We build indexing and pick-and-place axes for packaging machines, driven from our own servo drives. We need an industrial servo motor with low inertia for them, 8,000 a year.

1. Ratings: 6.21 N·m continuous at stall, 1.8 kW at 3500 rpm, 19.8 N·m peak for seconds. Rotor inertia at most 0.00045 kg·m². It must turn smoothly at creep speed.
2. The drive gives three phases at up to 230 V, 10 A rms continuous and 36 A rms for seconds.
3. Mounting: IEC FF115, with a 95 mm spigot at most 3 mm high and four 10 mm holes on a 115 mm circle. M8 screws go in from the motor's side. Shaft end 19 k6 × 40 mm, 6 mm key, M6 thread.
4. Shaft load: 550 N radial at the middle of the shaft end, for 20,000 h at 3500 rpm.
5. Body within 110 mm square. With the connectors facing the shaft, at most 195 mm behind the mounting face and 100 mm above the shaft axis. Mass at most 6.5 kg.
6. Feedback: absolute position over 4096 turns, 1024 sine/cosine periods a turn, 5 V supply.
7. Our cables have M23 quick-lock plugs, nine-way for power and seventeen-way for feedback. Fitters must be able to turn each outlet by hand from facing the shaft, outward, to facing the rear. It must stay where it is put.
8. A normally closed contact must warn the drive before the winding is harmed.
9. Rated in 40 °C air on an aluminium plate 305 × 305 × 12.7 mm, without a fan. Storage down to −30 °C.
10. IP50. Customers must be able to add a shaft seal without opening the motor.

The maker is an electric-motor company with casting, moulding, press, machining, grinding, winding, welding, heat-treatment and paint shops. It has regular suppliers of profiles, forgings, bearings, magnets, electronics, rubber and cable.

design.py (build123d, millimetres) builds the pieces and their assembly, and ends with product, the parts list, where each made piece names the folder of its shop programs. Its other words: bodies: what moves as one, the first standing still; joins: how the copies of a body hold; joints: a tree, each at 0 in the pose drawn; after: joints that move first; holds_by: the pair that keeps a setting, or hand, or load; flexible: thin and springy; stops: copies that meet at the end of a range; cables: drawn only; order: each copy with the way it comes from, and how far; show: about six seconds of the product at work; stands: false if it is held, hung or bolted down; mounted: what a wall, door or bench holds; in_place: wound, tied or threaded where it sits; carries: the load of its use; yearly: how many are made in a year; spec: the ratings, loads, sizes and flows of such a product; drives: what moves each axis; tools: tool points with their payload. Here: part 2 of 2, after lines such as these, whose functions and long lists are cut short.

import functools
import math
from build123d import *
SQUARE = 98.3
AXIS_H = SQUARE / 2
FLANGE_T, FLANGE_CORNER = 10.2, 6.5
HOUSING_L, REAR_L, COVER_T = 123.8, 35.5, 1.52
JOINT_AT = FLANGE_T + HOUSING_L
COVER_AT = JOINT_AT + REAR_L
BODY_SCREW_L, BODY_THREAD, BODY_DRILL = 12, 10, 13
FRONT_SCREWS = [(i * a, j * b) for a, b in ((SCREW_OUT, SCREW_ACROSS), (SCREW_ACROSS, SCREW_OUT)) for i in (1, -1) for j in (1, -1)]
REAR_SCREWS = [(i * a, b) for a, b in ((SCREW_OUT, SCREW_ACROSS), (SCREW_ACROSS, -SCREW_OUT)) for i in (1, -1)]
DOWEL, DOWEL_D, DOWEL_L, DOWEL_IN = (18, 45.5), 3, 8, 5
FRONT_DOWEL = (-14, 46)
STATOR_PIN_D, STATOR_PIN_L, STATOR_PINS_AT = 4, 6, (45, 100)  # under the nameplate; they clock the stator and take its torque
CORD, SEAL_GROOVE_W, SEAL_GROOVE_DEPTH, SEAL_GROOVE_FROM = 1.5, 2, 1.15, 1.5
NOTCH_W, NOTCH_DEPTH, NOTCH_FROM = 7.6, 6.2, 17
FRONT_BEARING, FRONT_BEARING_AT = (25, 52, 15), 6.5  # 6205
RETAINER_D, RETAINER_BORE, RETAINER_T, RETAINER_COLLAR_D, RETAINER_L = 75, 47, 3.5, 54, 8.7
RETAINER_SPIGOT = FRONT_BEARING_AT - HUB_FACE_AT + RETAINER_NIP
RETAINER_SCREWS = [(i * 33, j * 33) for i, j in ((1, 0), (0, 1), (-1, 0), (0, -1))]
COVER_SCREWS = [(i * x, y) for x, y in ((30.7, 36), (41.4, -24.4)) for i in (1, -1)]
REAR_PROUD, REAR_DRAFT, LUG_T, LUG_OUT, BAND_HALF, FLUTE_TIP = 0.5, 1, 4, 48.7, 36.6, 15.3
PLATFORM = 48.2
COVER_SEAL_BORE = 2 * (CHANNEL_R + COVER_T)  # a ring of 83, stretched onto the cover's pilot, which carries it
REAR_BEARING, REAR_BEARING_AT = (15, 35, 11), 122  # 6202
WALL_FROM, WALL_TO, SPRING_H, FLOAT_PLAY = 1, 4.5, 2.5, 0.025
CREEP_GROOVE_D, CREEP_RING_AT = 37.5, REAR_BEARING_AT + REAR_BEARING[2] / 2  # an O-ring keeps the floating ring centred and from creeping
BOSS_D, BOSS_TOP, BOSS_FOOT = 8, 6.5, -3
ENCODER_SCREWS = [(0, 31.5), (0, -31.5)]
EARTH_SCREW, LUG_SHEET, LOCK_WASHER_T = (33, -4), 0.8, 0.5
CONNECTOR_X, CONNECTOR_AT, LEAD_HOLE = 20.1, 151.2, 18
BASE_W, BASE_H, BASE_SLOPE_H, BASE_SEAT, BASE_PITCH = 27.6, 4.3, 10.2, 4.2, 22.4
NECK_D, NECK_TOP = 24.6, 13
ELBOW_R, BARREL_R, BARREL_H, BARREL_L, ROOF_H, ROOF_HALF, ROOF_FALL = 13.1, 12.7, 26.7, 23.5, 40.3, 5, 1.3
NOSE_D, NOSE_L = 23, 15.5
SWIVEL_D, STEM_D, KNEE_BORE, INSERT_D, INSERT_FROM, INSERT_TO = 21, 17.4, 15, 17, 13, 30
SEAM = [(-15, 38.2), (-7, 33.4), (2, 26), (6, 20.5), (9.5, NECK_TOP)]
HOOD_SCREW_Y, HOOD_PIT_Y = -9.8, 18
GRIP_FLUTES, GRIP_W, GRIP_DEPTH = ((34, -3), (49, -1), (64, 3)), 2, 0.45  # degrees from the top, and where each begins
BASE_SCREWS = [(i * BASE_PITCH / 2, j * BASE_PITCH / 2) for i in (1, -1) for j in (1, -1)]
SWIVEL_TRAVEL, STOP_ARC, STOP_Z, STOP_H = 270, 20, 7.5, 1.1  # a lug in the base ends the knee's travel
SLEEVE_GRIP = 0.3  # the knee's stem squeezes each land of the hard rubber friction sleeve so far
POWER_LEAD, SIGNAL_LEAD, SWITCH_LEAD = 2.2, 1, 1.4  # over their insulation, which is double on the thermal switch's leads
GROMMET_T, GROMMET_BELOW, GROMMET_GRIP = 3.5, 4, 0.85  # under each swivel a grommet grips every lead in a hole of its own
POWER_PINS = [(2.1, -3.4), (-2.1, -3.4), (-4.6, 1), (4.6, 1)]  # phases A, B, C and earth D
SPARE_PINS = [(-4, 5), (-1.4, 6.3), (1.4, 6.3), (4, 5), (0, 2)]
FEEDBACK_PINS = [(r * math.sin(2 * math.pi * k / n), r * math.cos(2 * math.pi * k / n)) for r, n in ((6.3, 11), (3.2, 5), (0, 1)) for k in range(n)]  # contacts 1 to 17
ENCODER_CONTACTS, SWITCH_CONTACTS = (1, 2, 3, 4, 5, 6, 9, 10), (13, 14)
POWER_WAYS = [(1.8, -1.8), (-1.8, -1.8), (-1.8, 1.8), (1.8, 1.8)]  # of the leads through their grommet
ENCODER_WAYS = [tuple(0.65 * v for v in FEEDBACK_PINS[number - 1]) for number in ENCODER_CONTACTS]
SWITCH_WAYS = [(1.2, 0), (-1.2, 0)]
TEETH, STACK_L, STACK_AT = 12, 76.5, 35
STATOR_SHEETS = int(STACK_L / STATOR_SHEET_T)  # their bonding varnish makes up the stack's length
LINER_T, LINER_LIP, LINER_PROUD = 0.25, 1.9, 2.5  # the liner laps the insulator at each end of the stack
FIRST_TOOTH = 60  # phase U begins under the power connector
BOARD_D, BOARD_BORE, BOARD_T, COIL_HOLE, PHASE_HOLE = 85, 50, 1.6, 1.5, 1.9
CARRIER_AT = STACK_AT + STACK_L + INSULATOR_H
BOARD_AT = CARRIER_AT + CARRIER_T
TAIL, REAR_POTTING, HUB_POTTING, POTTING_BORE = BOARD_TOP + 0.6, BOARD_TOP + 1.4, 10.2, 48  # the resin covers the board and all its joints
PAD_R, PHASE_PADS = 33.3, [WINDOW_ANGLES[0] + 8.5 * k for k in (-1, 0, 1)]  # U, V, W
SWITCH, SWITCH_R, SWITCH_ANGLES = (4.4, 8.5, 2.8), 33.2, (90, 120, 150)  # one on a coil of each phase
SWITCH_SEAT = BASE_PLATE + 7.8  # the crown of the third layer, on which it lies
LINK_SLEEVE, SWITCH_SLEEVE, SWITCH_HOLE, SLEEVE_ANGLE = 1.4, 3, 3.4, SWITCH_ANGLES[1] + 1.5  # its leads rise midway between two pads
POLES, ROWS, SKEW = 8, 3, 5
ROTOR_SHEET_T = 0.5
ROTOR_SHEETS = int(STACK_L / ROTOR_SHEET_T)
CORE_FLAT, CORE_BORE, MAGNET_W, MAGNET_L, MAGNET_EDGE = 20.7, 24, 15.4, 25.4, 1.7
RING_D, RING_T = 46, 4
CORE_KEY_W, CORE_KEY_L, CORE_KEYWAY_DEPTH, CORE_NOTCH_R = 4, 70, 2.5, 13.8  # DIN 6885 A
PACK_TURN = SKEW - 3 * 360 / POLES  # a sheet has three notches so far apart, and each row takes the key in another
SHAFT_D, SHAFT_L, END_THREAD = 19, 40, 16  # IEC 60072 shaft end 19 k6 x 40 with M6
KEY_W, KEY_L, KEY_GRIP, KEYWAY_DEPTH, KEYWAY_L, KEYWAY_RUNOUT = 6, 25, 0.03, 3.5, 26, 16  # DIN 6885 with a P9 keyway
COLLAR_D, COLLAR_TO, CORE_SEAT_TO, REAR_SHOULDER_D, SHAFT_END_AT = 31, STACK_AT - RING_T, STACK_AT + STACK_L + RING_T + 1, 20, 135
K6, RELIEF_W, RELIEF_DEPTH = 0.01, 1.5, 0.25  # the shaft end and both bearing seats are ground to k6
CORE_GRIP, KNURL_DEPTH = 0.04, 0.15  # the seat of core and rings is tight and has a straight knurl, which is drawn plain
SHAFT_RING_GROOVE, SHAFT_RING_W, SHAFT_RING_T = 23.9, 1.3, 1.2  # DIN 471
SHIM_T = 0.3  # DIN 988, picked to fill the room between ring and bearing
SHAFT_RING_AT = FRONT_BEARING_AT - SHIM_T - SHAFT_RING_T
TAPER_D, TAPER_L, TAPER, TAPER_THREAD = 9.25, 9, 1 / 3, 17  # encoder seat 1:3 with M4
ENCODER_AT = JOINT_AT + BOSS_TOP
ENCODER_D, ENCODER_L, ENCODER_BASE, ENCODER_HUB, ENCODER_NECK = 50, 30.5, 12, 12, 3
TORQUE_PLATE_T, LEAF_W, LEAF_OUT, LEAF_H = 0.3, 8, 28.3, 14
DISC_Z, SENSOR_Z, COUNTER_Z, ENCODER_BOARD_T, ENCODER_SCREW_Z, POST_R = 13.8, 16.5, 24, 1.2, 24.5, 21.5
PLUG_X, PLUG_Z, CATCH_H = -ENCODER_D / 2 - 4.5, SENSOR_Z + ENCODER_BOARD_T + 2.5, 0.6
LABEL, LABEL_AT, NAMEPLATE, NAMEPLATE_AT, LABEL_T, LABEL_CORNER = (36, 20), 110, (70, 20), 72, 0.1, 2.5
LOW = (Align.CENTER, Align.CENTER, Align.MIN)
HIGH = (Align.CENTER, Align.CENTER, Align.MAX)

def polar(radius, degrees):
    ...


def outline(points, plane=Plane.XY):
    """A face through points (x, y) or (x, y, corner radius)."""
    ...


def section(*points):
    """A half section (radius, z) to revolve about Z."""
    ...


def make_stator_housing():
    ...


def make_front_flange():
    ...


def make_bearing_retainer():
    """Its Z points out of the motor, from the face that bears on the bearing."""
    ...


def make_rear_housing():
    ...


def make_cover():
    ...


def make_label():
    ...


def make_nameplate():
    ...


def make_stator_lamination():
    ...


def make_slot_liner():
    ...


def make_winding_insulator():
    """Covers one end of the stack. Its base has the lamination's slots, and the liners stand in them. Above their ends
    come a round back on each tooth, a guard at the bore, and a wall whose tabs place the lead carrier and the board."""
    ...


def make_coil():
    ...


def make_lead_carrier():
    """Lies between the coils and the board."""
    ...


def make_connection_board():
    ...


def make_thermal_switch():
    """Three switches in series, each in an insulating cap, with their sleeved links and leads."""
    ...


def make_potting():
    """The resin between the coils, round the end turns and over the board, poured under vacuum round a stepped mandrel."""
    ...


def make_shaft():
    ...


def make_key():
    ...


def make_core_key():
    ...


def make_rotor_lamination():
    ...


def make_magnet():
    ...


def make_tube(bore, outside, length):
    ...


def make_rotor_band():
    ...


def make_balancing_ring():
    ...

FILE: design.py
# ---------------------------------------------------------------- encoder: one bought unit

def make_encoder_body():
    r = ENCODER_D / 2
    with BuildPart() as body:
        revolve(section((ENCODER_HUB / 2 + 0.1, TORQUE_PLATE_T), (r - 6, TORQUE_PLATE_T), (r - 6, ENCODER_NECK), (r, ENCODER_NECK), (r, 6), (r - 0.5, 6), (r - 0.5, ENCODER_BASE),
                        (ENCODER_HUB / 2 + 0.1, ENCODER_BASE)), Axis.Z)
        with Locations((0, 0, ENCODER_BASE)):
            with PolarLocations(POST_R, 3):
                Cylinder(1.8, SENSOR_Z - ENCODER_BASE, align=LOW)
                Cylinder(1, COUNTER_Z - ENCODER_BASE, align=LOW)
            with PolarLocations(15, 1, 60):  # the lamp that shines through the disc
                Box(6, 7, 1.2, align=LOW)
    return body.part


def folded_leaf(foot_z, foot_to):
    """A leaf that is folded down from the torque plate's frame, and folded again into a foot that lies at foot_z and ends at foot_to."""
    t, bend, out, top = TORQUE_PLATE_T, 0.3, LEAF_OUT, LEAF_H + TORQUE_PLATE_T
    if foot_to > out:
        foot = [(out, foot_z + t, bend), (foot_to, foot_z + t), (foot_to, foot_z), (out - t, foot_z, bend + t)]
    else:
        foot = [(out, foot_z, bend + t), (foot_to, foot_z), (foot_to, foot_z + t), (out - t, foot_z + t, bend)]
    with BuildPart() as leaf:
        extrude(section((out - 1, top), (out, top, bend + t), *foot, (out - t, LEAF_H, bend), (out - 1, LEAF_H)), LEAF_W / 2, both=True)
    return leaf.part


def make_torque_plate():
    """A spring frame round the can. Two leaves go down to the housing and two, square to them, to the encoder's body:
    each pair gives way sideways and the frame gives along the shaft, while all four take torque edgewise."""
    with BuildPart() as plate:
        with BuildSketch(Plane.XY.offset(LEAF_H)):
            RegularPolygon(LEAF_OUT + 1, 8, major_radius=False, rotation=22.5)
            Rectangle(2 * LEAF_OUT - 1.5, 2 * LEAF_OUT - 1.5, mode=Mode.INTERSECT)
            Circle(ENCODER_D / 2 + 0.5, mode=Mode.SUBTRACT)
        extrude(amount=TORQUE_PLATE_T)
        to_housing, to_body = folded_leaf(0, ENCODER_SCREWS[0][1] + BOSS_D / 2), folded_leaf(ENCODER_NECK - TORQUE_PLATE_T, ENCODER_D / 2 - 5.5)
        with PolarLocations(0, 2, 90):
            add(to_housing)
        with PolarLocations(0, 2):
            add(to_body)
        with BuildSketch():
            with Locations(*ENCODER_SCREWS):
                SlotCenterToCenter(1, 3.3)
        extrude(amount=TORQUE_PLATE_T, mode=Mode.SUBTRACT)
    return plate.part


def make_encoder_shaft():
    seat, hub, engaged = SHAFT_END_AT - ENCODER_AT, ENCODER_HUB / 2, TAPER_L - 1
    with BuildPart() as shaft:
        revolve(section((2.15, seat - engaged), ((TAPER_D - TAPER * engaged) / 2, seat - engaged), ((TAPER_D + TAPER * 3) / 2, seat + 3), (hub + 1, seat + 3), (hub + 1, 0.3), (hub, 0.3),
                        (hub, ENCODER_BASE + 0.1), (hub + 3, ENCODER_BASE + 0.1), (hub + 3, DISC_Z), (4.5, DISC_Z), (4.5, ENCODER_SCREW_Z), (2.15, ENCODER_SCREW_Z)), Axis.Z)
    return shaft.part


def make_code_disc():
    return make_tube(9, 38, 0.8)


def encoder_board(holes):
    with BuildSketch() as sketch:
        Circle(ENCODER_D / 2 - 1)
        Circle(5, mode=Mode.SUBTRACT)
        if holes:
            with PolarLocations(POST_R, 3):
                Circle(1, mode=Mode.SUBTRACT)
    return sketch.sketch


def make_sensor_board():
    top = PLUG_Z - SENSOR_Z + 2.5
    with BuildPart() as board:
        extrude(encoder_board(True), ENCODER_BOARD_T)
        with PolarLocations(15, 1, 60):
            Box(7, 8, 1.2, align=HIGH)
        with Locations((0, 0, ENCODER_BOARD_T)):
            with PolarLocations(17, 2, 60, 480):
                Box(7, 7, 1, align=LOW)
        # keyed socket of the feedback lead, with a ramped catch for the plug's latch
        extrude(section((PLUG_X + 0.4, top), (PLUG_X + 2.2, top), (PLUG_X + 2.2, top + CATCH_H), (PLUG_X + 1.7, top + CATCH_H)), 1.5, both=True)
        with Locations((PLUG_X, 0, PLUG_Z - SENSOR_Z)):
            Box(10, 12, 5, align=(Align.MIN, Align.CENTER, Align.CENTER))
            Box(5, 10, 3, align=(Align.MIN, Align.CENTER, Align.CENTER), mode=Mode.SUBTRACT)
            with Locations((0, 2, 1.5)):
                Box(5, 1.5, 1, align=(Align.MIN, Align.CENTER, Align.CENTER), mode=Mode.SUBTRACT)
    return board.part


def make_counter_board():
    with BuildPart() as board:
        extrude(encoder_board(False), ENCODER_BOARD_T)
        with Locations((0, 0, ENCODER_BOARD_T)):
            with PolarLocations(17, 3):  # Hall sensors over the counting wheels
                Box(4, 5, 1, align=LOW)
    return board.part


def make_turn_counter():
    with BuildPart() as train:
        with PolarLocations(12.2, 3):
            Cylinder(7, 1.6, align=LOW)
            Cylinder(2.5, 3.5, align=LOW)
        with Locations((0, 0, 1.6)):
            Cylinder(13, 0.8, align=LOW)
        Hole(5)
    return train.part


def make_encoder_can():
    r, top = ENCODER_D / 2, ENCODER_L
    with BuildPart() as can:
        revolve(section((r - 0.5, 6), (r, 6), (r, top, 1.5), (12, top), (5, top - 3.5), (5, top - 4), (12, top - 0.5), (r - 0.5, top - 0.5, 1)), Axis.Z)
        with Locations((-r, 0, PLUG_Z)):
            Box(6, 12.4, 5.4, mode=Mode.SUBTRACT)
    return can.part


def make_encoder_plug():
    arm = 2.6 + CATCH_H
    with BuildPart() as plug:
        Box(5, 9.9, 2.9, align=(Align.MIN, Align.CENTER, Align.CENTER))
        with Locations((0, 2, 1.45)):
            Box(5, 1.4, 0.9, align=(Align.MIN, Align.CENTER, Align.CENTER))
        Box(5, 12, 5, align=(Align.MAX, Align.CENTER, Align.CENTER))
        # the latch, which hooks behind the socket's catch
        extrude(section((-5, 2.5), (-4, 2.5), (-4, arm), (2.25, arm), (2.25, 2.55), (2.7, 2.55), (3.8, arm), (3.8, arm + 0.7), (-5, arm + 0.7)), 2, both=True)
    return plug.part


def make_earth_lug():
    with BuildPart() as lug:
        with BuildSketch():
            Circle(4)
            Rectangle(3.6, 12, align=(Align.CENTER, Align.MIN))
            Circle(4.3 / 2, mode=Mode.SUBTRACT)
        extrude(amount=LUG_SHEET)
        with Locations(Location((0, 6, 1.9), (-90, 0, 0))):
            Cylinder(1.8, 6, align=LOW)
            Cylinder(1.1, 6, align=LOW, mode=Mode.SUBTRACT)
    return lug.part


def make_lock_washer():
    with BuildPart() as washer:  # DIN 6797 A
        with BuildSketch():
            Circle(4)
            Circle(4.3 / 2, mode=Mode.SUBTRACT)
            with PolarLocations(4, 8):
                Circle(0.8, mode=Mode.SUBTRACT)
        extrude(amount=LOCK_WASHER_T)
    return washer.part


def lead_grommet(leads):
    with BuildPart() as grommet:  # squeezed by the taper of its cored hole
        Cylinder(LEAD_HOLE / 2, GROMMET_T, align=LOW)
        for d, ways in leads:
            with Locations(*ways):
                Hole(GROMMET_GRIP * d / 2)
    return grommet.part


def make_power_grommet():
    return lead_grommet(((POWER_LEAD, POWER_WAYS),))


def make_feedback_grommet():
    return lead_grommet(((SIGNAL_LEAD, ENCODER_WAYS), (SWITCH_LEAD, SWITCH_WAYS)))


# ---------------------------------------------------------------- connectors

def swivel_sector(inner, outer, middle, arc, height):
    """A piece of a ring at the level of the swivel's stop."""
    with BuildPart() as sector:
        revolve(outline([(inner, STOP_Z), (outer, STOP_Z), (outer, STOP_Z + height), (inner, STOP_Z + height)], Plane.XZ.rotated((0, 0, middle - arc / 2))), Axis.Z, arc)
    return sector.part


def make_connector_base():
    neck = NECK_D / 2
    with BuildPart() as base:
        with BuildSketch():
            RectangleRounded(BASE_W, BASE_W, 2.4)
        extrude(amount=BASE_H)
        extrude(base.faces().sort_by(Axis.Z)[-1], BASE_SLOPE_H - BASE_H, taper=13)
        revolve(section((0, 0), (BASE_W, 0), (BASE_W * 0.68, BASE_H), (neck + 0.5, BASE_SLOPE_H), (0, BASE_SLOPE_H)), Axis.Z, mode=Mode.INTERSECT)
        with Locations(*[(x, y, BASE_SEAT) for x, y in BASE_SCREWS]):
            Cone(2.9, 3.3, BASE_SLOPE_H - BASE_SEAT, align=LOW, mode=Mode.SUBTRACT)
        Cylinder(neck, NECK_TOP, align=LOW)
        with Locations(*BASE_SCREWS):
            Hole(2.7 / 2)
        # swivel bore, the lip that the knee is rolled under, and the groove of the base seal
        revolve(section((0, 0), (9.6, 0), (9.6, 1.5), (STEM_D / 2 + 0.1, 1.5), (STEM_D / 2 + 0.1, 3.5), (SWIVEL_D / 2, 3.5), (SWIVEL_D / 2, NECK_TOP), (0, NECK_TOP)), Axis.Z, mode=Mode.SUBTRACT)
        revolve(section((10.25, 0), (12.35, 0), (12.35, SEAL_GROOVE_DEPTH), (10.25, SEAL_GROOVE_DEPTH)), Axis.Z, mode=Mode.SUBTRACT)
        add(swivel_sector(STEM_D / 2 + 0.3, SWIVEL_D / 2 + 0.5, 0, STOP_ARC, STOP_H))
    return base.part


def make_friction_sleeve():
    with BuildPart() as sleeve:  # three lands press on the knee's stem
        with BuildSketch():
            Circle(SWIVEL_D / 2)
            Circle(STEM_D / 2 + 0.4, mode=Mode.SUBTRACT)
            with PolarLocations(STEM_D / 2 - SLEEVE_GRIP, 3):
                Rectangle(1, 4, align=(Align.MIN, Align.CENTER))
        extrude(amount=3.8)
    return sleeve.part


@functools.cache
def elbow_shell():
    """Knee and hood as one hollow body, before the seam parts them."""
    across = Plane.XZ.shift_origin((0, 0, BARREL_H))
    roof = ROOF_H - BARREL_H
    with BuildSketch(across) as barrel:
        Circle(BARREL_R)
        Polygon((-9.4, 8), (9.4, 8), (ROOF_HALF, roof), (-ROOF_HALF, roof), align=None)
    with BuildPart() as corner:
        extrude(barrel.sketch, ELBOW_R + 1)
        Cylinder(ELBOW_R + 0.3, ROOF_H, align=LOW, mode=Mode.INTERSECT)
    # the raised oval shield on the back of the knee, with its flat
    with BuildPart() as shield:
        with BuildSketch():
            Circle(ELBOW_R + 1.1)
            with Locations((0, -ELBOW_R - 0.6)):
                Rectangle(20, 5, align=(Align.CENTER, Align.MAX), mode=Mode.SUBTRACT)
        extrude(amount=ROOF_H)
        with BuildSketch(across):
            Circle(ELBOW_R + 0.35)
        extrude(amount=20, mode=Mode.INTERSECT)
        extrude(seam_side(0), 20, both=True, mode=Mode.INTERSECT)
    with BuildPart() as shell:
        with Locations((0, 0, NECK_TOP + 0.2)):
            Cylinder(ELBOW_R - 0.1, BARREL_H - NECK_TOP, align=LOW)
        fillet(shell.edges().sort_by(Axis.Z)[0], 0.8)
        extrude(barrel.sketch, -BARREL_L)
        add(corner.part)
        add(shield.part)
        # the chin under the barrel
        with BuildSketch(Plane.XZ.offset(-8)):
            with Locations((0, NECK_TOP + 8.2)):
                Ellipse(11, 9)
            with Locations((0, NECK_TOP + 8.2)):
                Rectangle(30, 10, align=(Align.CENTER, Align.MIN), mode=Mode.SUBTRACT)
        extrude(amount=-9.5, taper=6)
        Cylinder(NECK_D / 2 + 0.3, NECK_TOP + 0.2, align=LOW, mode=Mode.SUBTRACT)
        extrude(outline([(-ELBOW_R + 5, ROOF_H), (BARREL_L + 1, ROOF_H - ROOF_FALL), (BARREL_L + 1, ROOF_H + 1), (-ELBOW_R + 5, ROOF_H + 1)], Plane.YZ), 20, both=True, mode=Mode.SUBTRACT)
        # two upright flutes let the rear screws of the base pass
        with Locations(*[(x, y) for x, y in BASE_SCREWS if y < 0]):
            Cylinder(2.7, ROOF_H, align=LOW, mode=Mode.SUBTRACT)
        # three grip flutes and a spanner flat on each side
        for i in (1, -1):
            for tilt, start in GRIP_FLUTES:
                with Locations(Location((0, start, BARREL_H), (0, i * tilt, 0)) * Pos(0, 0, BARREL_R - GRIP_DEPTH)):
                    Box(GRIP_W, BARREL_L - start, 3, align=(Align.CENTER, Align.MIN, Align.MIN), mode=Mode.SUBTRACT)
            with Locations((i * (BARREL_R + 1.4), 11, BARREL_H)):
                Box(4, 6, 20, mode=Mode.SUBTRACT)
        # the way of the leads
        Cylinder(KNEE_BORE / 2, BARREL_H, align=LOW, mode=Mode.SUBTRACT)
        with BuildSketch(across.offset(6)):
            Circle(INSERT_D / 2)
        extrude(amount=-BARREL_L - 6, mode=Mode.SUBTRACT)
    return shell.part


def seam_side(gap):
    """In side view, all that lies behind and under the seam between knee and hood."""
    return outline([*[(y + gap, z + gap) for y, z in SEAM], (SEAM[-1][0] + gap, 0), (SEAM[0][0] + gap, 0)], Plane.YZ)


def make_connector_knee():
    stem, spigot = STEM_D / 2, SWIVEL_D / 2 - 0.04
    with BuildPart() as knee:
        add(elbow_shell())
        extrude(seam_side(0), 20, both=True, mode=Mode.INTERSECT)
        # the stem, with its seal groove and its rolled end
        revolve(section((KNEE_BORE / 2, 0.2), (9.3, 0.2), (9.3, 1.45), (stem, 1.45), (stem, 7.5), (spigot, 7.5), (spigot, 9.3), (9.35, 9.3), (9.35, 11.3), (spigot, 11.3),
                        (spigot, NECK_TOP + 0.05), (spigot + 1, NECK_TOP + 0.05), (spigot + 1, NECK_TOP + 1), (KNEE_BORE / 2, NECK_TOP + 1)), Axis.Z)
        add(elbow_shell_front(), mode=Mode.SUBTRACT)
        add(swivel_sector(stem, SWIVEL_D / 2, 180 - SWIVEL_TRAVEL / 2, SWIVEL_TRAVEL + STOP_ARC, STOP_H + 0.1), mode=Mode.SUBTRACT)
        with Locations((0, HOOD_SCREW_Y, ROOF_H - 11)):
            Cylinder(1, 11, align=LOW, mode=Mode.SUBTRACT)
    return knee.part


def elbow_shell_front():
    """The hood's share of the elbow."""
    with BuildPart() as front:
        with Locations((0, 0, NECK_TOP + 0.2)):
            Box(40, 80, 40, align=LOW)
        extrude(seam_side(0), 20, both=True, mode=Mode.SUBTRACT)
    return front.part


def make_connector_hood():
    with BuildPart() as hood:
        add(elbow_shell())
        extrude(seam_side(0), 20, both=True, mode=Mode.SUBTRACT)
        with Locations((0, HOOD_SCREW_Y, ROOF_H)):
            CounterBoreHole(1.1, 2.05, 2.2, 8)
        # the small pit in the roof, near the nose
        with Locations((0, HOOD_PIT_Y, ROOF_H)):
            Hole(1.1, ROOF_FALL + 0.8)
    return hood.part


def make_connector_nose():
    r = NOSE_D / 2
    with BuildPart() as nose:  # M23 x 1, its thread broken by three flats for the quick-lock plug
        revolve(section((INSERT_D / 2, 0), (r - 0.4, 0), (r - 0.4, 1.2), (r - 1.2, 1.2), (r - 1.2, 2.8), (r, 3.2), (r, NOSE_L - 0.6), (r - 0.6, NOSE_L), (10.2, NOSE_L),
                        (10.2, INSERT_TO - BARREL_L), (INSERT_D / 2, INSERT_TO - BARREL_L)), Axis.Z)
        with Locations((0, 0, 3)):
            with PolarLocations(r - 0.4, 3, 30):
                Box(2, 10, NOSE_L, align=(Align.MIN, Align.CENTER, Align.MIN), mode=Mode.SUBTRACT)
    return nose.part


def contact_insert(contacts):
    with BuildPart() as insert:
        Cylinder(INSERT_D / 2, INSERT_TO - INSERT_FROM, align=LOW)
        for d, places in contacts:
            with Locations(*places):
                Hole(d / 2 + 0.3)
    return insert.part


def make_power_insert():
    return contact_insert(((2, POWER_PINS), (1, SPARE_PINS)))


def make_feedback_insert():
    return contact_insert(((1, FEEDBACK_PINS),))


def make_contact(d):
    length = INSERT_TO - INSERT_FROM
    with BuildPart() as pin:
        revolve(section((0, 0), (d / 2 + 0.3, 0), (d / 2 + 0.3, length), (d / 2, length), (d / 2, length + 6), (d / 4, length + 6.5), (0, length + 6.5)), Axis.Z)
    return pin.part


# ---------------------------------------------------------------- standard parts

def make_cap_screw(d, length):
    """ISO 4762."""
    head, key = {2: (3.8, 1.5), 4: (7, 3)}[d]
    with BuildPart() as screw:
        revolve(section((0, -length), (0.38 * d, -length), (d / 2, 0.12 * d - length), (d / 2, 0), (head / 2, 0), (head / 2, 0.9 * d), (0.45 * head, d), (0, d)), Axis.Z)
        with BuildSketch(Plane.XY.offset(d)):
            RegularPolygon(key / 2, 6, major_radius=False)
        extrude(amount=-0.55 * d, mode=Mode.SUBTRACT)
    return screw.part


def make_pan_screw(d, length, pointed=False):
    """ISO 7045, or with a point a tapping screw."""
    head, high = {2.5: (5, 2.1), 3: (5.6, 2.4), 3.5: (6.6, 2.9), 4: (8, 3.1)}[d]
    tip = [(0.1 * d, -length), (d / 2, 0.8 * d - length)] if pointed else [(0.38 * d, -length), (d / 2, 0.12 * d - length)]
    with BuildPart() as screw:
        revolve(section((0, -length), *tip, (d / 2, 0), (head / 2, 0), (head / 2, high, 0.6 * high), (0, high)), Axis.Z)
        for angle in (0, 90):
            slot = outline([(-0.3 * head, high), (-0.1 * head, 0.35 * high), (0.1 * head, 0.35 * high), (0.3 * head, high)], Plane.XZ.rotated((0, 0, angle)))
            extrude(slot, 0.11 * d, both=True, mode=Mode.SUBTRACT)
    return screw.part


def make_o_ring(bore):
    with BuildPart() as ring:
        Torus((bore + CORD) / 2, CORD / 2)
    return ring.part


def make_inner_ring(bore, outside, width):
    with BuildPart() as ring:
        add(make_tube(bore, bore + 0.32 * (outside - bore), width))
        with Locations((0, 0, width / 2)):
            Torus((bore + outside) / 4, 0.15 * (outside - bore) + 0.03, mode=Mode.SUBTRACT)
    return ring.part


def make_outer_ring(bore, outside, width):
    """With both seals; the caged balls are drawn as one ring."""
    depth, lip = outside - bore, (bore + 0.32 * (outside - bore)) / 2 + 0.25
    land, r = (outside - 0.32 * depth) / 2, outside / 2
    with BuildPart() as ring:
        revolve(section((lip, 0.3), (land, 0.3), (land, 0), (r - 0.3, 0), (r, 0.3), (r, width - 0.3), (r - 0.3, width), (land, width), (land, width - 0.3), (lip, width - 0.3),
                        (lip, width - 1.2), (land, width - 1.2), (land, 1.2), (lip, 1.2)), Axis.Z)
        with Locations((0, 0, width / 2)):
            Torus((bore + outside) / 4, 0.15 * depth)
    return ring.part


def make_retaining_ring(bore, outside, thickness, lugs):
    """DIN 471, with its eyes at radius lugs."""
    with BuildPart() as ring:
        with BuildSketch():
            Circle(outside / 2)
            Circle(bore / 2, mode=Mode.SUBTRACT)
            with Locations((3.4, lugs), (-3.4, lugs)):
                Circle(2.3)
                Circle(1, mode=Mode.SUBTRACT)
            Rectangle(2, outside, align=(Align.CENTER, Align.MIN), mode=Mode.SUBTRACT)
        extrude(amount=thickness)
    return ring.part


def make_wave_spring():
    """Three waves of 0.4 strip; 3.6 high when free, but drawn only a little higher than its room."""
    strip, squeeze = 0.4, 0.15
    swing = (SPRING_H - strip) / 2 + squeeze
    with BuildPart() as spring:
        with BuildLine() as rims:
            for radius in (14, 17.2):
                Spline(*[(*polar(radius, a), (SPRING_H - strip) / 2 + swing * math.cos(math.radians(3 * a))) for a in range(0, 360, 10)], periodic=True)
        extrude(Face.make_surface_from_curves(*rims.edges()), strip, dir=(0, 0, 1))
    return spring.part


def make_dowel(d, length):
    with BuildPart() as dowel:  # ISO 2338
        Cylinder(d / 2, length, align=LOW)
        chamfer(dowel.edges().filter_by(GeomType.CIRCLE), d / 10)
    return dowel.part


def station(depth, angle=0.0, x=0.0, y=0.0):
    """A place on the motor: so far behind the mounting face, and turned about the shaft."""
    return Location((0, 0, AXIS_H), (90, 0, 0)) * Location((x, y, depth), (0, 0, angle))


def connector(side, x=0.0, y=0.0, z=0.0):
    """A place on the power (1) or feedback (-1) connector."""
    return Location((side * CONNECTOR_X + x, y - CONNECTOR_AT, AXIS_H + PLATFORM + z))


def mouth(side, y, across=(0, 0)):
    """A place in a connector's barrel, facing out of it."""
    return connector(side, 0, y, BARREL_H) * Rot(-90, 0, 0) * Pos(*across)


def spot(x, y, depth):
    """A point of the motor in the product's frame."""
    return [x, -depth, AXIS_H + y]


def copies(piece, first, last=None):
    return [f"{piece}-{k}" for k in range(first, (last or first) + 1)]


def one_by_one(names, way, travel):
    return [{"put": [name], "from": way, "travel": travel} for name in names]


def lead(d, finish, route, side, offset, pin):
    """A lead along route, up through a connector's knee at offset from its axis, and forward to the contact at pin."""
    elbow = "power elbow" if side == 1 else "feedback elbow"
    rising = lambda z: list(connector(side, *offset, z).position)
    return {"d": d, "finish": finish, "through": [*[["frame", point, way] for point, way in route], ["frame", rising(-GROMMET_BELOW), UP], ["frame", rising(0), UP], [elbow, rising(NECK_TOP), UP],
                                                  [elbow, list(mouth(side, INSERT_FROM, pin).position), FRONT]]}


def feedback_pins(contacts):
    return [FEEDBACK_PINS[number - 1] for number in contacts]


FLIP = Rot(180, 0, 0)
SIDES = (1, -1)
FRONT, REAR, UP = [0, 1, 0], [0, -1, 0], [0, 0, 1]
ROW_L = STACK_L / ROWS
MAGNET_PLACES = [(STACK_AT + row * ROW_L, (row - 1) * SKEW + k * 360 / POLES) for row in range(ROWS) for k in range(POLES)]
TOOTH_ANGLES = [FIRST_TOOTH + k * 360 / TEETH for k in range(TEETH)]
SEAL_MIDDLE = SEAL_GROOVE_FROM + SEAL_GROOVE_W / 2


if __name__ == "__main__":
    stator_lamination, rotor_lamination, magnet, balancing_ring = make_stator_lamination(), make_rotor_lamination(), make_magnet(), make_balancing_ring()
    liner, insulator, coil, dowel = make_slot_liner(), make_winding_insulator(), make_coil(), make_dowel(DOWEL_D, DOWEL_L)
    stator_pin = make_dowel(STATOR_PIN_D, STATOR_PIN_L)
    base, sleeve, knee, hood, nose = make_connector_base(), make_friction_sleeve(), make_connector_knee(), make_connector_hood(), make_connector_nose()
    power_contact, signal_contact, base_seal, swivel_seal = make_contact(2), make_contact(1), make_o_ring(21), make_o_ring(18.5)
    body_screw, hood_screw = make_cap_screw(4, BODY_SCREW_L), make_cap_screw(2, 8)
    cover_screw, base_screw, plate_screw = make_pan_screw(3.5, 9.5, pointed=True), make_pan_screw(2.5, 8), make_pan_screw(3, 6)
    assembly = Compound(children=[
        station(FLANGE_T) * make_stator_housing(),  # Stator housing-1
        station(0) * make_front_flange(),  # Front flange-1
        station(JOINT_AT) * make_rear_housing(),  # Rear housing-1
        station(COVER_AT) * make_cover(),  # Cover-1
        *[station(NOTCH_DEPTH, 0, x, y) * FLIP * body_screw for x, y in FRONT_SCREWS],  # Body screw
        *[station(JOINT_AT + LUG_T, 0, x, y) * body_screw for x, y in REAR_SCREWS],  # Body screw
        *[station(COVER_AT + COVER_T, 20, x, y) * cover_screw for x, y in COVER_SCREWS],  # Cover screw
        *[station(depth, 0, *place) * dowel for depth, place in ((FLANGE_T + DOWEL_IN - DOWEL_L, FRONT_DOWEL), (JOINT_AT - DOWEL_IN, DOWEL))],  # Dowel
        *[station(depth, 0, -AXIS_H) * Rot(0, 90, 0) * stator_pin for depth in STATOR_PINS_AT],  # Stator pin
        station(FLANGE_T + SEAL_MIDDLE) * make_o_ring(86),  # Front spigot seal-1
        station(JOINT_AT - SEAL_MIDDLE) * make_o_ring(87),  # Rear spigot seal-1
        station(COVER_AT - SEAL_GROOVE_DEPTH / 2) * make_o_ring(COVER_SEAL_BORE),  # Cover seal-1
        *[station(STACK_AT + k * STACK_L / STATOR_SHEETS) * stator_lamination for k in range(STATOR_SHEETS)],  # Stator lamination
        *[station(STACK_AT - LINER_PROUD, angle) * liner for angle in TOOTH_ANGLES],  # Slot liner
        *[place * insulator for place in (station(STACK_AT) * FLIP, station(STACK_AT + STACK_L))],  # Winding insulator
        *[station(STACK_AT, angle) * coil for angle in TOOTH_ANGLES],  # Coil
        station(STACK_AT + STACK_L + SWITCH_SEAT) * make_thermal_switch(),  # Thermal switch-1
        station(CARRIER_AT) * make_lead_carrier(),  # Lead carrier-1
        station(STACK_AT) * make_potting(),  # Potting-1
        station(BOARD_AT) * make_connection_board(),  # Connection board-1
        station(0) * make_shaft(),  # Shaft-1
        station(-SHAFT_L, 0, 0, (SHAFT_D + K6) / 2 - KEYWAY_DEPTH) * make_key(),  # Key-1

        station(STACK_AT + STACK_L / 2, 0, 0, (CORE_BORE + CORE_GRIP) / 2 - CORE_KEYWAY_DEPTH) * make_core_key(),  # Core key-1
        *[station(depth) * FLIP * balancing_ring for depth in (STACK_AT, STACK_AT + STACK_L + RING_T)],  # Balancing ring
        *[station(STACK_AT + k * ROTOR_SHEET_T, (k * ROWS // ROTOR_SHEETS - 1) * PACK_TURN) * rotor_lamination for k in range(ROTOR_SHEETS)],  # Rotor lamination
        *[station(depth, angle) * magnet for depth, angle in MAGNET_PLACES],  # Magnet
        station(STACK_AT) * make_rotor_band(),  # Rotor band-1
        station(FRONT_BEARING_AT) * make_outer_ring(*FRONT_BEARING),  # Front bearing outer ring-1
        station(FRONT_BEARING_AT) * make_inner_ring(*FRONT_BEARING),  # Front bearing inner ring-1
        station(FRONT_BEARING_AT) * FLIP * make_bearing_retainer(),  # Bearing retainer-1
        *[station(FRONT_BEARING_AT - RETAINER_SPIGOT - RETAINER_T, 0, x, y) * FLIP * body_screw for x, y in RETAINER_SCREWS],  # Retainer screw
        station(FRONT_BEARING_AT - SHIM_T) * make_tube(FRONT_BEARING[0], 35, SHIM_T),  # Bearing shim-1
        station(SHAFT_RING_AT) * make_retaining_ring(SHAFT_RING_GROOVE, 30, SHAFT_RING_T, 15),  # Shaft retaining ring-1
        station(REAR_BEARING_AT) * make_outer_ring(*REAR_BEARING),  # Rear bearing outer ring-1
        station(REAR_BEARING_AT) * make_inner_ring(*REAR_BEARING),  # Rear bearing inner ring-1
        station(REAR_BEARING_AT + REAR_BEARING[2]) * make_wave_spring(),  # Wave spring-1
        station(CREEP_RING_AT) * make_o_ring(CREEP_GROOVE_D - 2 * CORD),  # Bearing O-ring-1
        station(ENCODER_AT) * make_encoder_body(),  # Encoder body-1
        station(ENCODER_AT) * make_torque_plate(),  # Encoder torque plate-1
        station(ENCODER_AT) * make_encoder_can(),  # Encoder can-1
        station(ENCODER_AT + SENSOR_Z) * make_sensor_board(),  # Encoder sensor board-1
        station(ENCODER_AT + COUNTER_Z - 3.5) * make_turn_counter(),  # Encoder turn counter-1
        station(ENCODER_AT + COUNTER_Z) * make_counter_board(),  # Encoder counter board-1
        station(ENCODER_AT) * make_encoder_shaft(),  # Encoder shaft-1
        station(ENCODER_AT + DISC_Z) * make_code_disc(),  # Encoder code disc-1
        station(ENCODER_AT + ENCODER_SCREW_Z) * make_cap_screw(4, 45),  # Encoder screw-1
        *[station(ENCODER_AT + TORQUE_PLATE_T, 0, x, y) * plate_screw for x, y in ENCODER_SCREWS],  # Torque plate screw
        station(ENCODER_AT + PLUG_Z, 0, PLUG_X) * make_encoder_plug(),  # Encoder plug-1
        station(ENCODER_AT, 0, *EARTH_SCREW) * make_earth_lug(),  # Earth lug-1
        station(ENCODER_AT + LUG_SHEET, 0, *EARTH_SCREW) * make_lock_washer(),  # Toothed lock washer-1
        station(ENCODER_AT + LUG_SHEET + LOCK_WASHER_T, 0, *EARTH_SCREW) * make_pan_screw(4, 8),  # Earth screw-1
        connector(1, z=-GROMMET_BELOW) * make_power_grommet(),  # Power grommet-1
        connector(-1, z=-GROMMET_BELOW) * make_feedback_grommet(),  # Feedback grommet-1
        *[connector(i) * Rot(0, 0, turn) * base for i, turn in zip(SIDES, (0, 360 - SWIVEL_TRAVEL))],  # Connector base
        *[connector(i, z=SEAL_GROOVE_DEPTH / 2) * base_seal for i in SIDES],  # Base seal
        *[connector(i, x, y, BASE_SEAT) * base_screw for i in SIDES for x, y in BASE_SCREWS],  # Base screw
        *[connector(i, z=3.5) * sleeve for i in SIDES],  # Friction sleeve
        *[connector(i, z=10.3) * swivel_seal for i in SIDES],  # Swivel seal
        *[connector(i) * knee for i in SIDES],  # Connector knee
        *[connector(i) * hood for i in SIDES],  # Connector hood
        *[connector(i, 0, HOOD_SCREW_Y, ROOF_H - 2.2) * hood_screw for i in SIDES],  # Hood screw
        *[mouth(i, BARREL_L) * nose for i in SIDES],  # Connector nose
        mouth(1, INSERT_FROM) * make_power_insert(),  # Power insert-1
        mouth(-1, INSERT_FROM) * make_feedback_insert(),  # Feedback insert-1
        *[mouth(1, INSERT_FROM, pin) * power_contact for pin in POWER_PINS],  # Power contact
        *[mouth(1, INSERT_FROM, pin) * signal_contact for pin in SPARE_PINS],  # Signal contact
        *[mouth(-1, INSERT_FROM, pin) * signal_contact for pin in FEEDBACK_PINS],  # Signal contact
        Location((AXIS_H, -LABEL_AT, AXIS_H), (0, 90, 90)) * make_label(),  # Warning label-1
        Location((-AXIS_H, -NAMEPLATE_AT, AXIS_H), (0, -90, 90)) * make_nameplate(),  # Nameplate-1
    ])

PAINT = "#1b1a20 paint"
ENCODER = "optical multi-turn absolute encoder, 50 mm, 1024 sin/cos periods, 4096 turns, taper shaft, 5 V 0.4 W"
FRONT_BALL_BEARING, REAR_BALL_BEARING = [f"ball bearing {size}-2RS, clearance C3, FKM seals, polyurea grease for 160 C" for size in (6205, 6202)]
SWIVEL = "M23 angled rotatable receptacle, flange with swivel knee"
HOOD = "M23 angled receptacle, quick-lock hood with crimp insert and contacts, 630 V 30 A"
STATOR_STACK, ROTOR_STACK = copies("Stator lamination", 1, STATOR_SHEETS), copies("Rotor lamination", 1, ROTOR_SHEETS)
LINERS, COILS, MAGNETS = copies("Slot liner", 1, TEETH), copies("Coil", 1, TEETH), copies("Magnet", 1, POLES * ROWS)
ENCODER_FIXED = [f"Encoder {part}-1" for part in ("body", "torque plate", "can", "sensor board", "turn counter", "counter board")]
ENCODER_MOVING = ["Encoder shaft-1", "Encoder code disc-1"]
POWER_HOOD = ["Connector hood-1", "Connector nose-1", "Power insert-1", *copies("Power contact", 1, 4), *copies("Signal contact", 1, 5)]
FEEDBACK_HOOD = ["Connector hood-2", "Connector nose-2", "Feedback insert-1", *copies("Signal contact", 6, 22)]
STATOR_PINS, RETAINER_BOLTS, GROMMETS = copies("Stator pin", 1, 2), copies("Retainer screw", 1, 4), ["Power grommet-1", "Feedback grommet-1"]
WINDOW_AT, POTTING_AT = JOINT_AT + WALL_TO, STACK_AT + STACK_L + REAR_POTTING

product = {
    "name": "Low-inertia AC servo motor, frame 115, 1.8 kW",
    "yearly": 8000,
    "pieces": {
        "Stator housing": {"folder": "stator_housing", "material": "aluminium 6061-T6", "finish": PAINT},  # its thin waist bears the shrink fit, also in cold storage
        "Front flange": {"folder": "front_flange", "material": "aluminium A380", "finish": PAINT},
        "Rear housing": {"folder": "rear_housing", "material": "aluminium A380", "finish": PAINT},
        "Cover": {"folder": "cover", "material": "aluminium 3003-H14", "finish": PAINT},
        "Stator lamination": {"folder": "stator_lamination", "material": "electrical steel M270-35A", "finish": "steel"},
        "Bearing retainer": {"folder": "bearing_retainer", "material": "aluminium 6061-T6", "finish": "aluminium"},
        "Winding insulator": {"folder": "winding_insulator", "material": "PPS-GF40", "finish": "#b8a98c plastic"},
        "Lead carrier": {"folder": "lead_carrier", "material": "PPS-GF40", "finish": "#b8a98c plastic"},
        "Coil": {"folder": "coil", "material": "copper", "finish": "copper", "flexible": True},
        "Connection board": {"folder": "connection_board", "material": "FR4", "finish": "green plastic"},
        "Shaft": {"folder": "shaft", "material": "alloy steel 42CrMo4", "finish": "steel"},
        "Rotor lamination": {"folder": "rotor_lamination", "material": "electrical steel M400-50A", "finish": "steel"},
        "Balancing ring": {"folder": "balancing_ring", "material": "aluminium 6061-T6", "finish": "aluminium"},
        "Warning label": {"folder": "warning_label", "material": "PET", "finish": "white plastic"},
        "Nameplate": {"folder": "nameplate", "material": "PET", "finish": "light grey plastic"},
        "Slot liner": {"bought": "pre-creased slot liner, aramid paper 0.25, class H", "material": "aramid paper", "finish": "#e8dfc0 plastic", "grams": 0.8, "flexible": True},
        "Potting": {"bought": "two-part epoxy potting resin, class H", "material": "epoxy", "finish": "#4a3520 plastic", "grams": 165},
        "Thermal switch": {"bought": "winding thermal switch triplet in series, normally closed, opens at 140 C, 250 V 2 A, caps and sleeves of reinforced insulation 4 kV", "finish": "blue plastic", "grams": 3},
        "Magnet": {"bought": "sintered NdFeB N38UH loaf magnet 25.4 x 15.4 x 4.5, nickel plated", "finish": "nickel", "grams": 10.8},
        "Rotor band": {"bought": "aramid roving band, wetted with epoxy", "material": "aramid", "finish": "#c9b25a plastic", "grams": 5, "flexible": True},
        "Key": {"bought": "parallel key DIN 6885 AB 6 x 6 x 25", "material": "steel C45", "finish": "steel", "grams": 7},
        "Core key": {"bought": "parallel key DIN 6885 A 4 x 4 x 70", "material": "steel C45", "finish": "steel", "grams": 9},
        "Front bearing outer ring": {"bought": FRONT_BALL_BEARING, "material": "bearing steel 100Cr6", "finish": "steel"},
        "Front bearing inner ring": {"bought": FRONT_BALL_BEARING, "material": "bearing steel 100Cr6", "finish": "steel"},
        "Rear bearing outer ring": {"bought": REAR_BALL_BEARING, "material": "bearing steel 100Cr6", "finish": "steel"},
        "Rear bearing inner ring": {"bought": REAR_BALL_BEARING, "material": "bearing steel 100Cr6", "finish": "steel"},
        "Bearing shim": {"bought": "shim ring DIN 988 25 x 35 x 0.3", "material": "spring steel", "finish": "steel", "grams": 1},
        "Shaft retaining ring": {"bought": "circlip DIN 471 25 x 1.2", "material": "spring steel", "finish": "blackened steel", "grams": 2, "flexible": True},
        "Wave spring": {"bought": "bearing preload wave spring 28 x 34.4 x 0.4, 3.6 high when free, 60 N at 2.5", "material": "spring steel", "finish": "steel", "grams": 1, "flexible": True},
        "Encoder body": {"bought": ENCODER, "finish": "aluminium", "grams": 85},
        "Encoder torque plate": {"bought": ENCODER, "finish": "stainless steel", "grams": 3},
        "Encoder can": {"bought": ENCODER, "finish": "nickel", "grams": 22},
        "Encoder sensor board": {"bought": ENCODER, "finish": "green plastic", "grams": 8},
        "Encoder turn counter": {"bought": ENCODER, "finish": "white plastic", "grams": 4},
        "Encoder counter board": {"bought": ENCODER, "finish": "green plastic", "grams": 5},
        "Encoder shaft": {"bought": ENCODER, "finish": "stainless steel", "grams": 23},
        "Encoder code disc": {"bought": ENCODER, "finish": "clear", "grams": 2},
        "Encoder plug": {"bought": "keyed 8-way crimp plug with latch, 2 mm pitch, for 125 C", "material": "PA6-GF30 V0", "finish": "blue plastic", "grams": 1},
        "Earth lug": {"bought": "crimp ring terminal M4, 1.5 mm2", "material": "copper", "finish": "tin", "grams": 0.7},
        "Toothed lock washer": {"bought": "toothed lock washer DIN 6797 A 4.3", "material": "spring steel", "finish": "zinc steel", "grams": 0.15},
        "Power grommet": {"bought": "slit multi-hole cable grommet 18 x 3.5, for 4 leads of 2.2", "material": "silicone", "finish": "black rubber", "grams": 1},
        "Feedback grommet": {"bought": "slit multi-hole cable grommet 18 x 3.5, for 8 leads of 1 and 2 of 1.4", "material": "silicone", "finish": "black rubber", "grams": 1},
        "Connector base": {"bought": SWIVEL, "material": "zinc", "finish": PAINT, "grams": 24},
        "Connector knee": {"bought": SWIVEL, "material": "zinc", "finish": PAINT, "grams": 40,
                           "threads": [{"male": False, "d": 2, "pitch": 0.4, "from": [0, HOOD_SCREW_Y, ROOF_H - 5], "to": [0, HOOD_SCREW_Y, ROOF_H - 11]}]},
        "Friction sleeve": {"bought": SWIVEL, "material": "rubber FKM", "finish": "black rubber", "grams": 0.4},
        "Swivel seal": {"bought": SWIVEL, "material": "rubber FKM", "finish": "black rubber", "grams": 0.2},
        "Connector hood": {"bought": HOOD, "material": "zinc", "finish": PAINT, "grams": 42},
        "Connector nose": {"bought": HOOD, "material": "zinc", "finish": "nickel", "grams": 11},
        "Power insert": {"bought": HOOD, "material": "PA6-GF30 V0", "finish": "orange plastic", "grams": 4},
        "Feedback insert": {"bought": HOOD, "material": "PA6-GF30 V0", "finish": "green plastic", "grams": 4},
        "Power contact": {"bought": HOOD, "material": "brass C360", "finish": "gold", "grams": 0.9},
        "Signal contact": {"bought": HOOD, "material": "brass C360", "finish": "gold", "grams": 0.3},
        "Base seal": {"bought": "ORING 21x1.5", "material": "rubber FKM"},
        "Front spigot seal": {"bought": "ORING 86x1.5", "material": "rubber FKM"},
        "Rear spigot seal": {"bought": "ORING 87x1.5", "material": "rubber FKM"},
        "Cover seal": {"bought": "ORING 83x1.5", "material": "rubber FKM"},
        "Bearing O-ring": {"bought": "ORING 34.5x1.5", "material": "rubber FKM"},
        "Stator pin": {"bought": "ISO2338 4x6"},
        "Retainer screw": {"bought": "ISO4762 M4x12", "finish": "blackened steel"},
        "Dowel": {"bought": "ISO2338 3x8"},
        "Body screw": {"bought": "ISO4762 M4x12", "finish": "blackened steel"},
        "Cover screw": {"bought": "TAPPING 3.5x9.5", "finish": "blackened steel"},
        "Base screw": {"bought": "ISO7045 M2.5x8", "finish": "blackened steel"},
        "Hood screw": {"bought": "ISO4762 M2x8", "finish": "blackened steel"},
        "Encoder screw": {"bought": "ISO4762 M4x45"},
        "Torque plate screw": {"bought": "ISO7045 M3x6"},
        "Earth screw": {"bought": "ISO7045 M4x8"},
    },
    "bodies": {
        "frame": ["Stator housing-1"],
        "rotor": ["Shaft-1", "Key-1", "Core key-1", *copies("Balancing ring", 1, 2), *ROTOR_STACK, *MAGNETS, "Rotor band-1", "Front bearing inner ring-1", "Rear bearing inner ring-1",
                  "Bearing shim-1", "Shaft retaining ring-1", *ENCODER_MOVING, "Encoder screw-1"],
        "power elbow": ["Connector knee-1", "Swivel seal-1", "Hood screw-1", *POWER_HOOD],
        "feedback elbow": ["Connector knee-2", "Swivel seal-2", "Hood screw-2", *FEEDBACK_HOOD],
    },
    "joins": [
        # the laminations carry a bonding varnish, and are baked into their stacks
        *[[a, b, "glue"] for stack in (STATOR_STACK, ROTOR_STACK) for a, b in zip(stack, stack[1:])],
        *[[lamination, "Stator housing-1", "press"] for lamination in STATOR_STACK],
        *[[part, "Shaft-1", "press"] for part in (*ROTOR_STACK, *copies("Balancing ring", 1, 2), "Front bearing inner ring-1", "Rear bearing inner ring-1", "Key-1")],
        *[[part, "Potting-1", "glue"] for part in (*copies("Winding insulator", 1, 2), *COILS, "Thermal switch-1", "Lead carrier-1", "Connection board-1", "Stator housing-1")],
        ["Thermal switch-1", "Lead carrier-1", "glue"],
        *[[coil_copy, "Connection board-1", "solder"] for coil_copy in COILS],
        *[[name, ROTOR_STACK[(2 * (k // POLES) + 1) * ROTOR_SHEETS // (2 * ROWS)], "glue"] for k, name in enumerate(MAGNETS)],
        *[[name, "Rotor band-1", "glue"] for name in MAGNETS],
        *[[name, "Stator housing-1", "press"] for name in (*copies("Dowel", 1, 2), *STATOR_PINS)],
        *[[grommet, "Rear housing-1", "press"] for grommet in GROMMETS],
        # thread-locking adhesive
        ["Encoder screw-1", "Shaft-1", "glue"],
        *[[screw, "Stator housing-1", "glue"] for screw in copies("Body screw", 1, len(FRONT_SCREWS + REAR_SCREWS))],
        *[[screw, "Rear housing-1", "glue"] for screw in (*copies("Torque plate screw", 1, 2), *copies("Base screw", 1, 8))],
        *[[screw, "Front flange-1", "glue"] for screw in RETAINER_BOLTS],
        ["Encoder plug-1", "Encoder sensor board-1", "snap"],
        ["Warning label-1", "Stator housing-1", "glue"],
        ["Nameplate-1", "Stator housing-1", "glue"],
    ],
    "joints": [
        {"name": "shaft", "type": "hinge", "on": "frame", "moves": "rotor", "at": spot(0, 0, 0), "axis": FRONT},
        # each swivel turns 180 degrees outward, to its stop; inward its nose meets the other elbow, which is turned aside first, after 48
        {"name": "power swivel", "type": "hinge", "on": "frame", "moves": "power elbow", "at": list(connector(1).position), "axis": UP, "range": [-180, 48],
         "after": {"feedback swivel": 90}, "holds_by": ["Friction sleeve-1", "Connector knee-1"]},
        {"name": "feedback swivel", "type": "hinge", "on": "frame", "moves": "feedback elbow", "at": list(connector(-1).position), "axis": UP, "range": [-48, 180],
         "after": {"power swivel": -90}, "holds_by": ["Friction sleeve-2", "Connector knee-2"]},
    ],
    "stops": [{"joint": "power swivel", "at": -180, "between": ["Connector knee-1", "Connector base-1"]},
              {"joint": "feedback swivel", "at": 180, "between": ["Connector knee-2", "Connector base-2"]}],
    # 112 turns a phase on 8 poles give 0.78 N m per A rms cold and 0.72 warm: 6.21 N m at 8.7 A, and 19.8 N m at 32 A in saturation; 3500 rpm needs 165 V.
    # A phase has 0.44 ohm cold. At stall the copper loses 140 W and reaches about 125 C on the rated heat sink in air of 40 C; the switches open at 140 C,
    #   under the thermal index of the board (150 C), of liner and resin (180 C), and of enamel, insulators and carrier (200 C).
    "drives": [{"joint": "shaft", "by": [STATOR_STACK[STATOR_SHEETS // 2], MAGNETS[POLES]], "rated": 6.21, "peak": 19.8, "speed": 3500 * 6, "brake": False}],
    "tools": [{"on": "Shaft-1", "at": spot(0, 0, -SHAFT_L / 2), "payload_kg": 56}],
    # Power: the drive in its cabinet gives three phases, 230 V, 8.7 A rms (32 A for seconds), on contacts A, B, C of the power connector;
    #   heat-resistant 1.5 mm2 leads take them to the connection board, which joins the coils in star. Contact D is earth, screwed to the rear housing.
    # Feedback: the drive gives 5 V, 80 mA on contacts 9 and 10; with sine (1, 2), cosine (3, 4) and data (5, 6), eight wires run to the encoder's plug.
    # Thermal switches: one on each phase, in series; two double-insulated leads to contacts 13 and 14, read by the drive. There is no brake and no fan; fuses, overload protection and the stop circuit are in the drive.
    "cables": [
        *[lead(POWER_LEAD, finish, [(spot(*polar(PAD_R, angle), BOARD_AT + BOARD_T), REAR), (spot(*polar(PAD_R, angle), WINDOW_AT), REAR)], 1, way, pin)
          for finish, angle, way, pin in zip(("brown plastic", "black plastic", "blue plastic"), PHASE_PADS, POWER_WAYS, POWER_PINS)],
        lead(POWER_LEAD, "green plastic", [(spot(EARTH_SCREW[0], EARTH_SCREW[1] + 12, ENCODER_AT + 1.9), UP)], 1, POWER_WAYS[3], POWER_PINS[3]),
        *[lead(SIGNAL_LEAD, "grey plastic", [(spot(PLUG_X - 2.5 + x / 2, 6, ENCODER_AT + PLUG_Z - y / 2), UP)], -1, (x, y), pin) for (x, y), pin in zip(ENCODER_WAYS, feedback_pins(ENCODER_CONTACTS))],
        *[lead(SWITCH_LEAD, "white plastic", [(spot(*polar(SWITCH_R, SLEEVE_ANGLE + turn), depth), REAR) for depth in (POTTING_AT, WINDOW_AT)], -1, way, pin)
          for turn, way, pin in zip((-1.25, 1.25), SWITCH_WAYS, feedback_pins(SWITCH_CONTACTS))],
    ],
    "order": [
        {"put": ["Stator housing-1"]},
        {"put": STATOR_PINS, "from": [-1, 0, 0], "travel": 10},
        {"group": "lead carrier", "steps": [
            {"put": ["Lead carrier-1"]},
            {"put": ["Thermal switch-1"], "from": FRONT, "travel": 10}]},
        {"group": "stator", "steps": [
            {"put": STATOR_STACK[:1]},
            *one_by_one(STATOR_STACK[1:], REAR, 5),
            {"put": LINERS, "from": REAR, "travel": 85},
            {"put": ["Winding insulator-1"], "from": FRONT, "travel": 15},
            {"put": ["Winding insulator-2"], "from": REAR, "travel": 15},
            # a needle lays the wire through the slot openings; the coil ends are then stripped and stood up
            {"put": COILS, "in_place": "wound"},
            {"put": ["@lead carrier"], "from": REAR, "travel": 15},
            # the board brings its three phase leads; the winding is soldered and tested before it is shrunk in and potted
            {"put": ["Connection board-1"], "from": REAR, "travel": 15}]},
        {"put": ["@stator"], "from": REAR, "travel": 120},
        {"put": ["Potting-1"], "in_place": "poured"},
        {"put": ["Dowel-1"], "from": FRONT, "travel": 10},
        {"put": ["Dowel-2"], "from": REAR, "travel": 10},
        {"group": "rotor", "steps": [
            {"put": ["Shaft-1"]},
            {"put": ["Balancing ring-1"], "from": REAR, "travel": 105},
            {"put": ["Core key-1"], "from": UP, "travel": 10},
            *one_by_one([*ROTOR_STACK, "Balancing ring-2"], REAR, 105),
            *[{"put": [name], "from": [polar(1, angle)[0], 0, polar(1, angle)[1]], "travel": 10} for name, (_, angle) in zip(MAGNETS, MAGNET_PLACES)],
            {"put": ["Rotor band-1"], "in_place": "wound"},
            {"put": ["Rear bearing inner ring-1", "Rear bearing outer ring-1"], "from": REAR, "travel": 15}]},
        {"group": "drive end", "steps": [
            {"put": ["Front flange-1"]},
            {"put": ["Front spigot seal-1"], "from": REAR, "travel": 15},
            {"put": ["Front bearing outer ring-1", "Front bearing inner ring-1"], "from": FRONT, "travel": 30},
            {"put": ["Bearing retainer-1"], "from": FRONT, "travel": 15},
            {"put": RETAINER_BOLTS, "from": FRONT, "travel": 20},
            {"put": ["@rotor"], "from": REAR, "travel": 70},
            {"put": ["Bearing shim-1"], "from": FRONT, "travel": 50},
            {"put": ["Shaft retaining ring-1"], "from": FRONT, "travel": 50}]},
        {"put": ["@drive end"], "from": FRONT, "travel": 135},
        {"put": copies("Body screw", 1, 8), "from": FRONT, "travel": 20},
        {"group": "rear end", "steps": [
            {"put": ["Rear housing-1"]},
            {"put": ["Rear spigot seal-1"], "from": FRONT, "travel": 15},
            {"put": ["Wave spring-1"], "from": FRONT, "travel": 20},
            {"put": ["Bearing O-ring-1"], "from": FRONT, "travel": 15}]},
        {"put": ["@rear end"], "from": REAR, "travel": 20},
        {"put": copies("Body screw", 9, 12), "from": REAR, "travel": 45},
        {"put": [*ENCODER_FIXED, *ENCODER_MOVING], "from": REAR, "travel": 45},
        {"put": ["Encoder screw-1"], "from": REAR, "travel": 55},
        {"put": copies("Torque plate screw", 1, 2), "from": REAR, "travel": 40},
        {"put": ["Earth lug-1"], "from": REAR, "travel": 35},
        {"put": ["Toothed lock washer-1"], "from": REAR, "travel": 35},
        {"put": ["Earth screw-1"], "from": REAR, "travel": 40},
        {"put": GROMMETS, "from": UP, "travel": 10},
        {"put": copies("Base seal", 1, 2), "from": UP, "travel": 10},
        *[{"put": [f"{part}-{k}" for part in ("Connector base", "Friction sleeve", "Swivel seal", "Connector knee")], "from": UP, "travel": 15} for k in (1, 2)],
        {"put": copies("Base screw", 1, 8), "from": UP, "travel": 45},
        {"put": POWER_HOOD, "from": UP, "travel": 35},
        {"put": FEEDBACK_HOOD, "from": UP, "travel": 35},
        {"put": copies("Hood screw", 1, 2), "from": UP, "travel": 15},
        {"put": ["Encoder plug-1"], "path": [[-5.5, 0, 0], [0, -20, 0]]},
        {"group": "cover", "steps": [
            {"put": ["Cover-1"]},
            {"put": ["Cover seal-1"], "from": FRONT, "travel": 10}]},
        {"put": ["@cover"], "from": REAR, "travel": 15},
        {"put": copies("Cover screw", 1, 4), "from": REAR, "travel": 15},
        {"put": ["Key-1"], "from": UP, "travel": 10},
        {"put": ["Warning label-1"], "from": [1, 0, 0], "travel": 10},
        {"put": ["Nameplate-1"], "from": [-1, 0, 0], "travel": 10},
    ],
    "show": [
        {"move": {"power swivel": -120, "feedback swivel": 120}, "seconds": 1.3},
        {"move": {"shaft": 180}, "seconds": 0.8},
        {"move": {"shaft": -90}, "seconds": 0.8},
        {"move": {"shaft": 1080}, "seconds": 2, "steady": True},
        {"move": {"power swivel": 0, "feedback swivel": 0}, "seconds": 1.3},
    ],
    "stands": False,
    "mounted": ["Front flange-1"],
    "carries": [{"on": ["Shaft-1"], "newtons": 550}],
    "spec": {
        "size": [SQUARE, 215, 138], "grams": 5500, "volts": 230, "watts": 1800, "ip": 50,
        "mates": [["Front flange-1", "PCD 115"], ["Shaft-1", "M6"]],
        "loads": [{"joint": "shaft", "newton_metres": 19.8}, {"on": "Shaft-1", "newtons": 550, "way": [0, 0, -1], "at": spot(0, 0, -SHAFT_L / 2)}],
    },
}
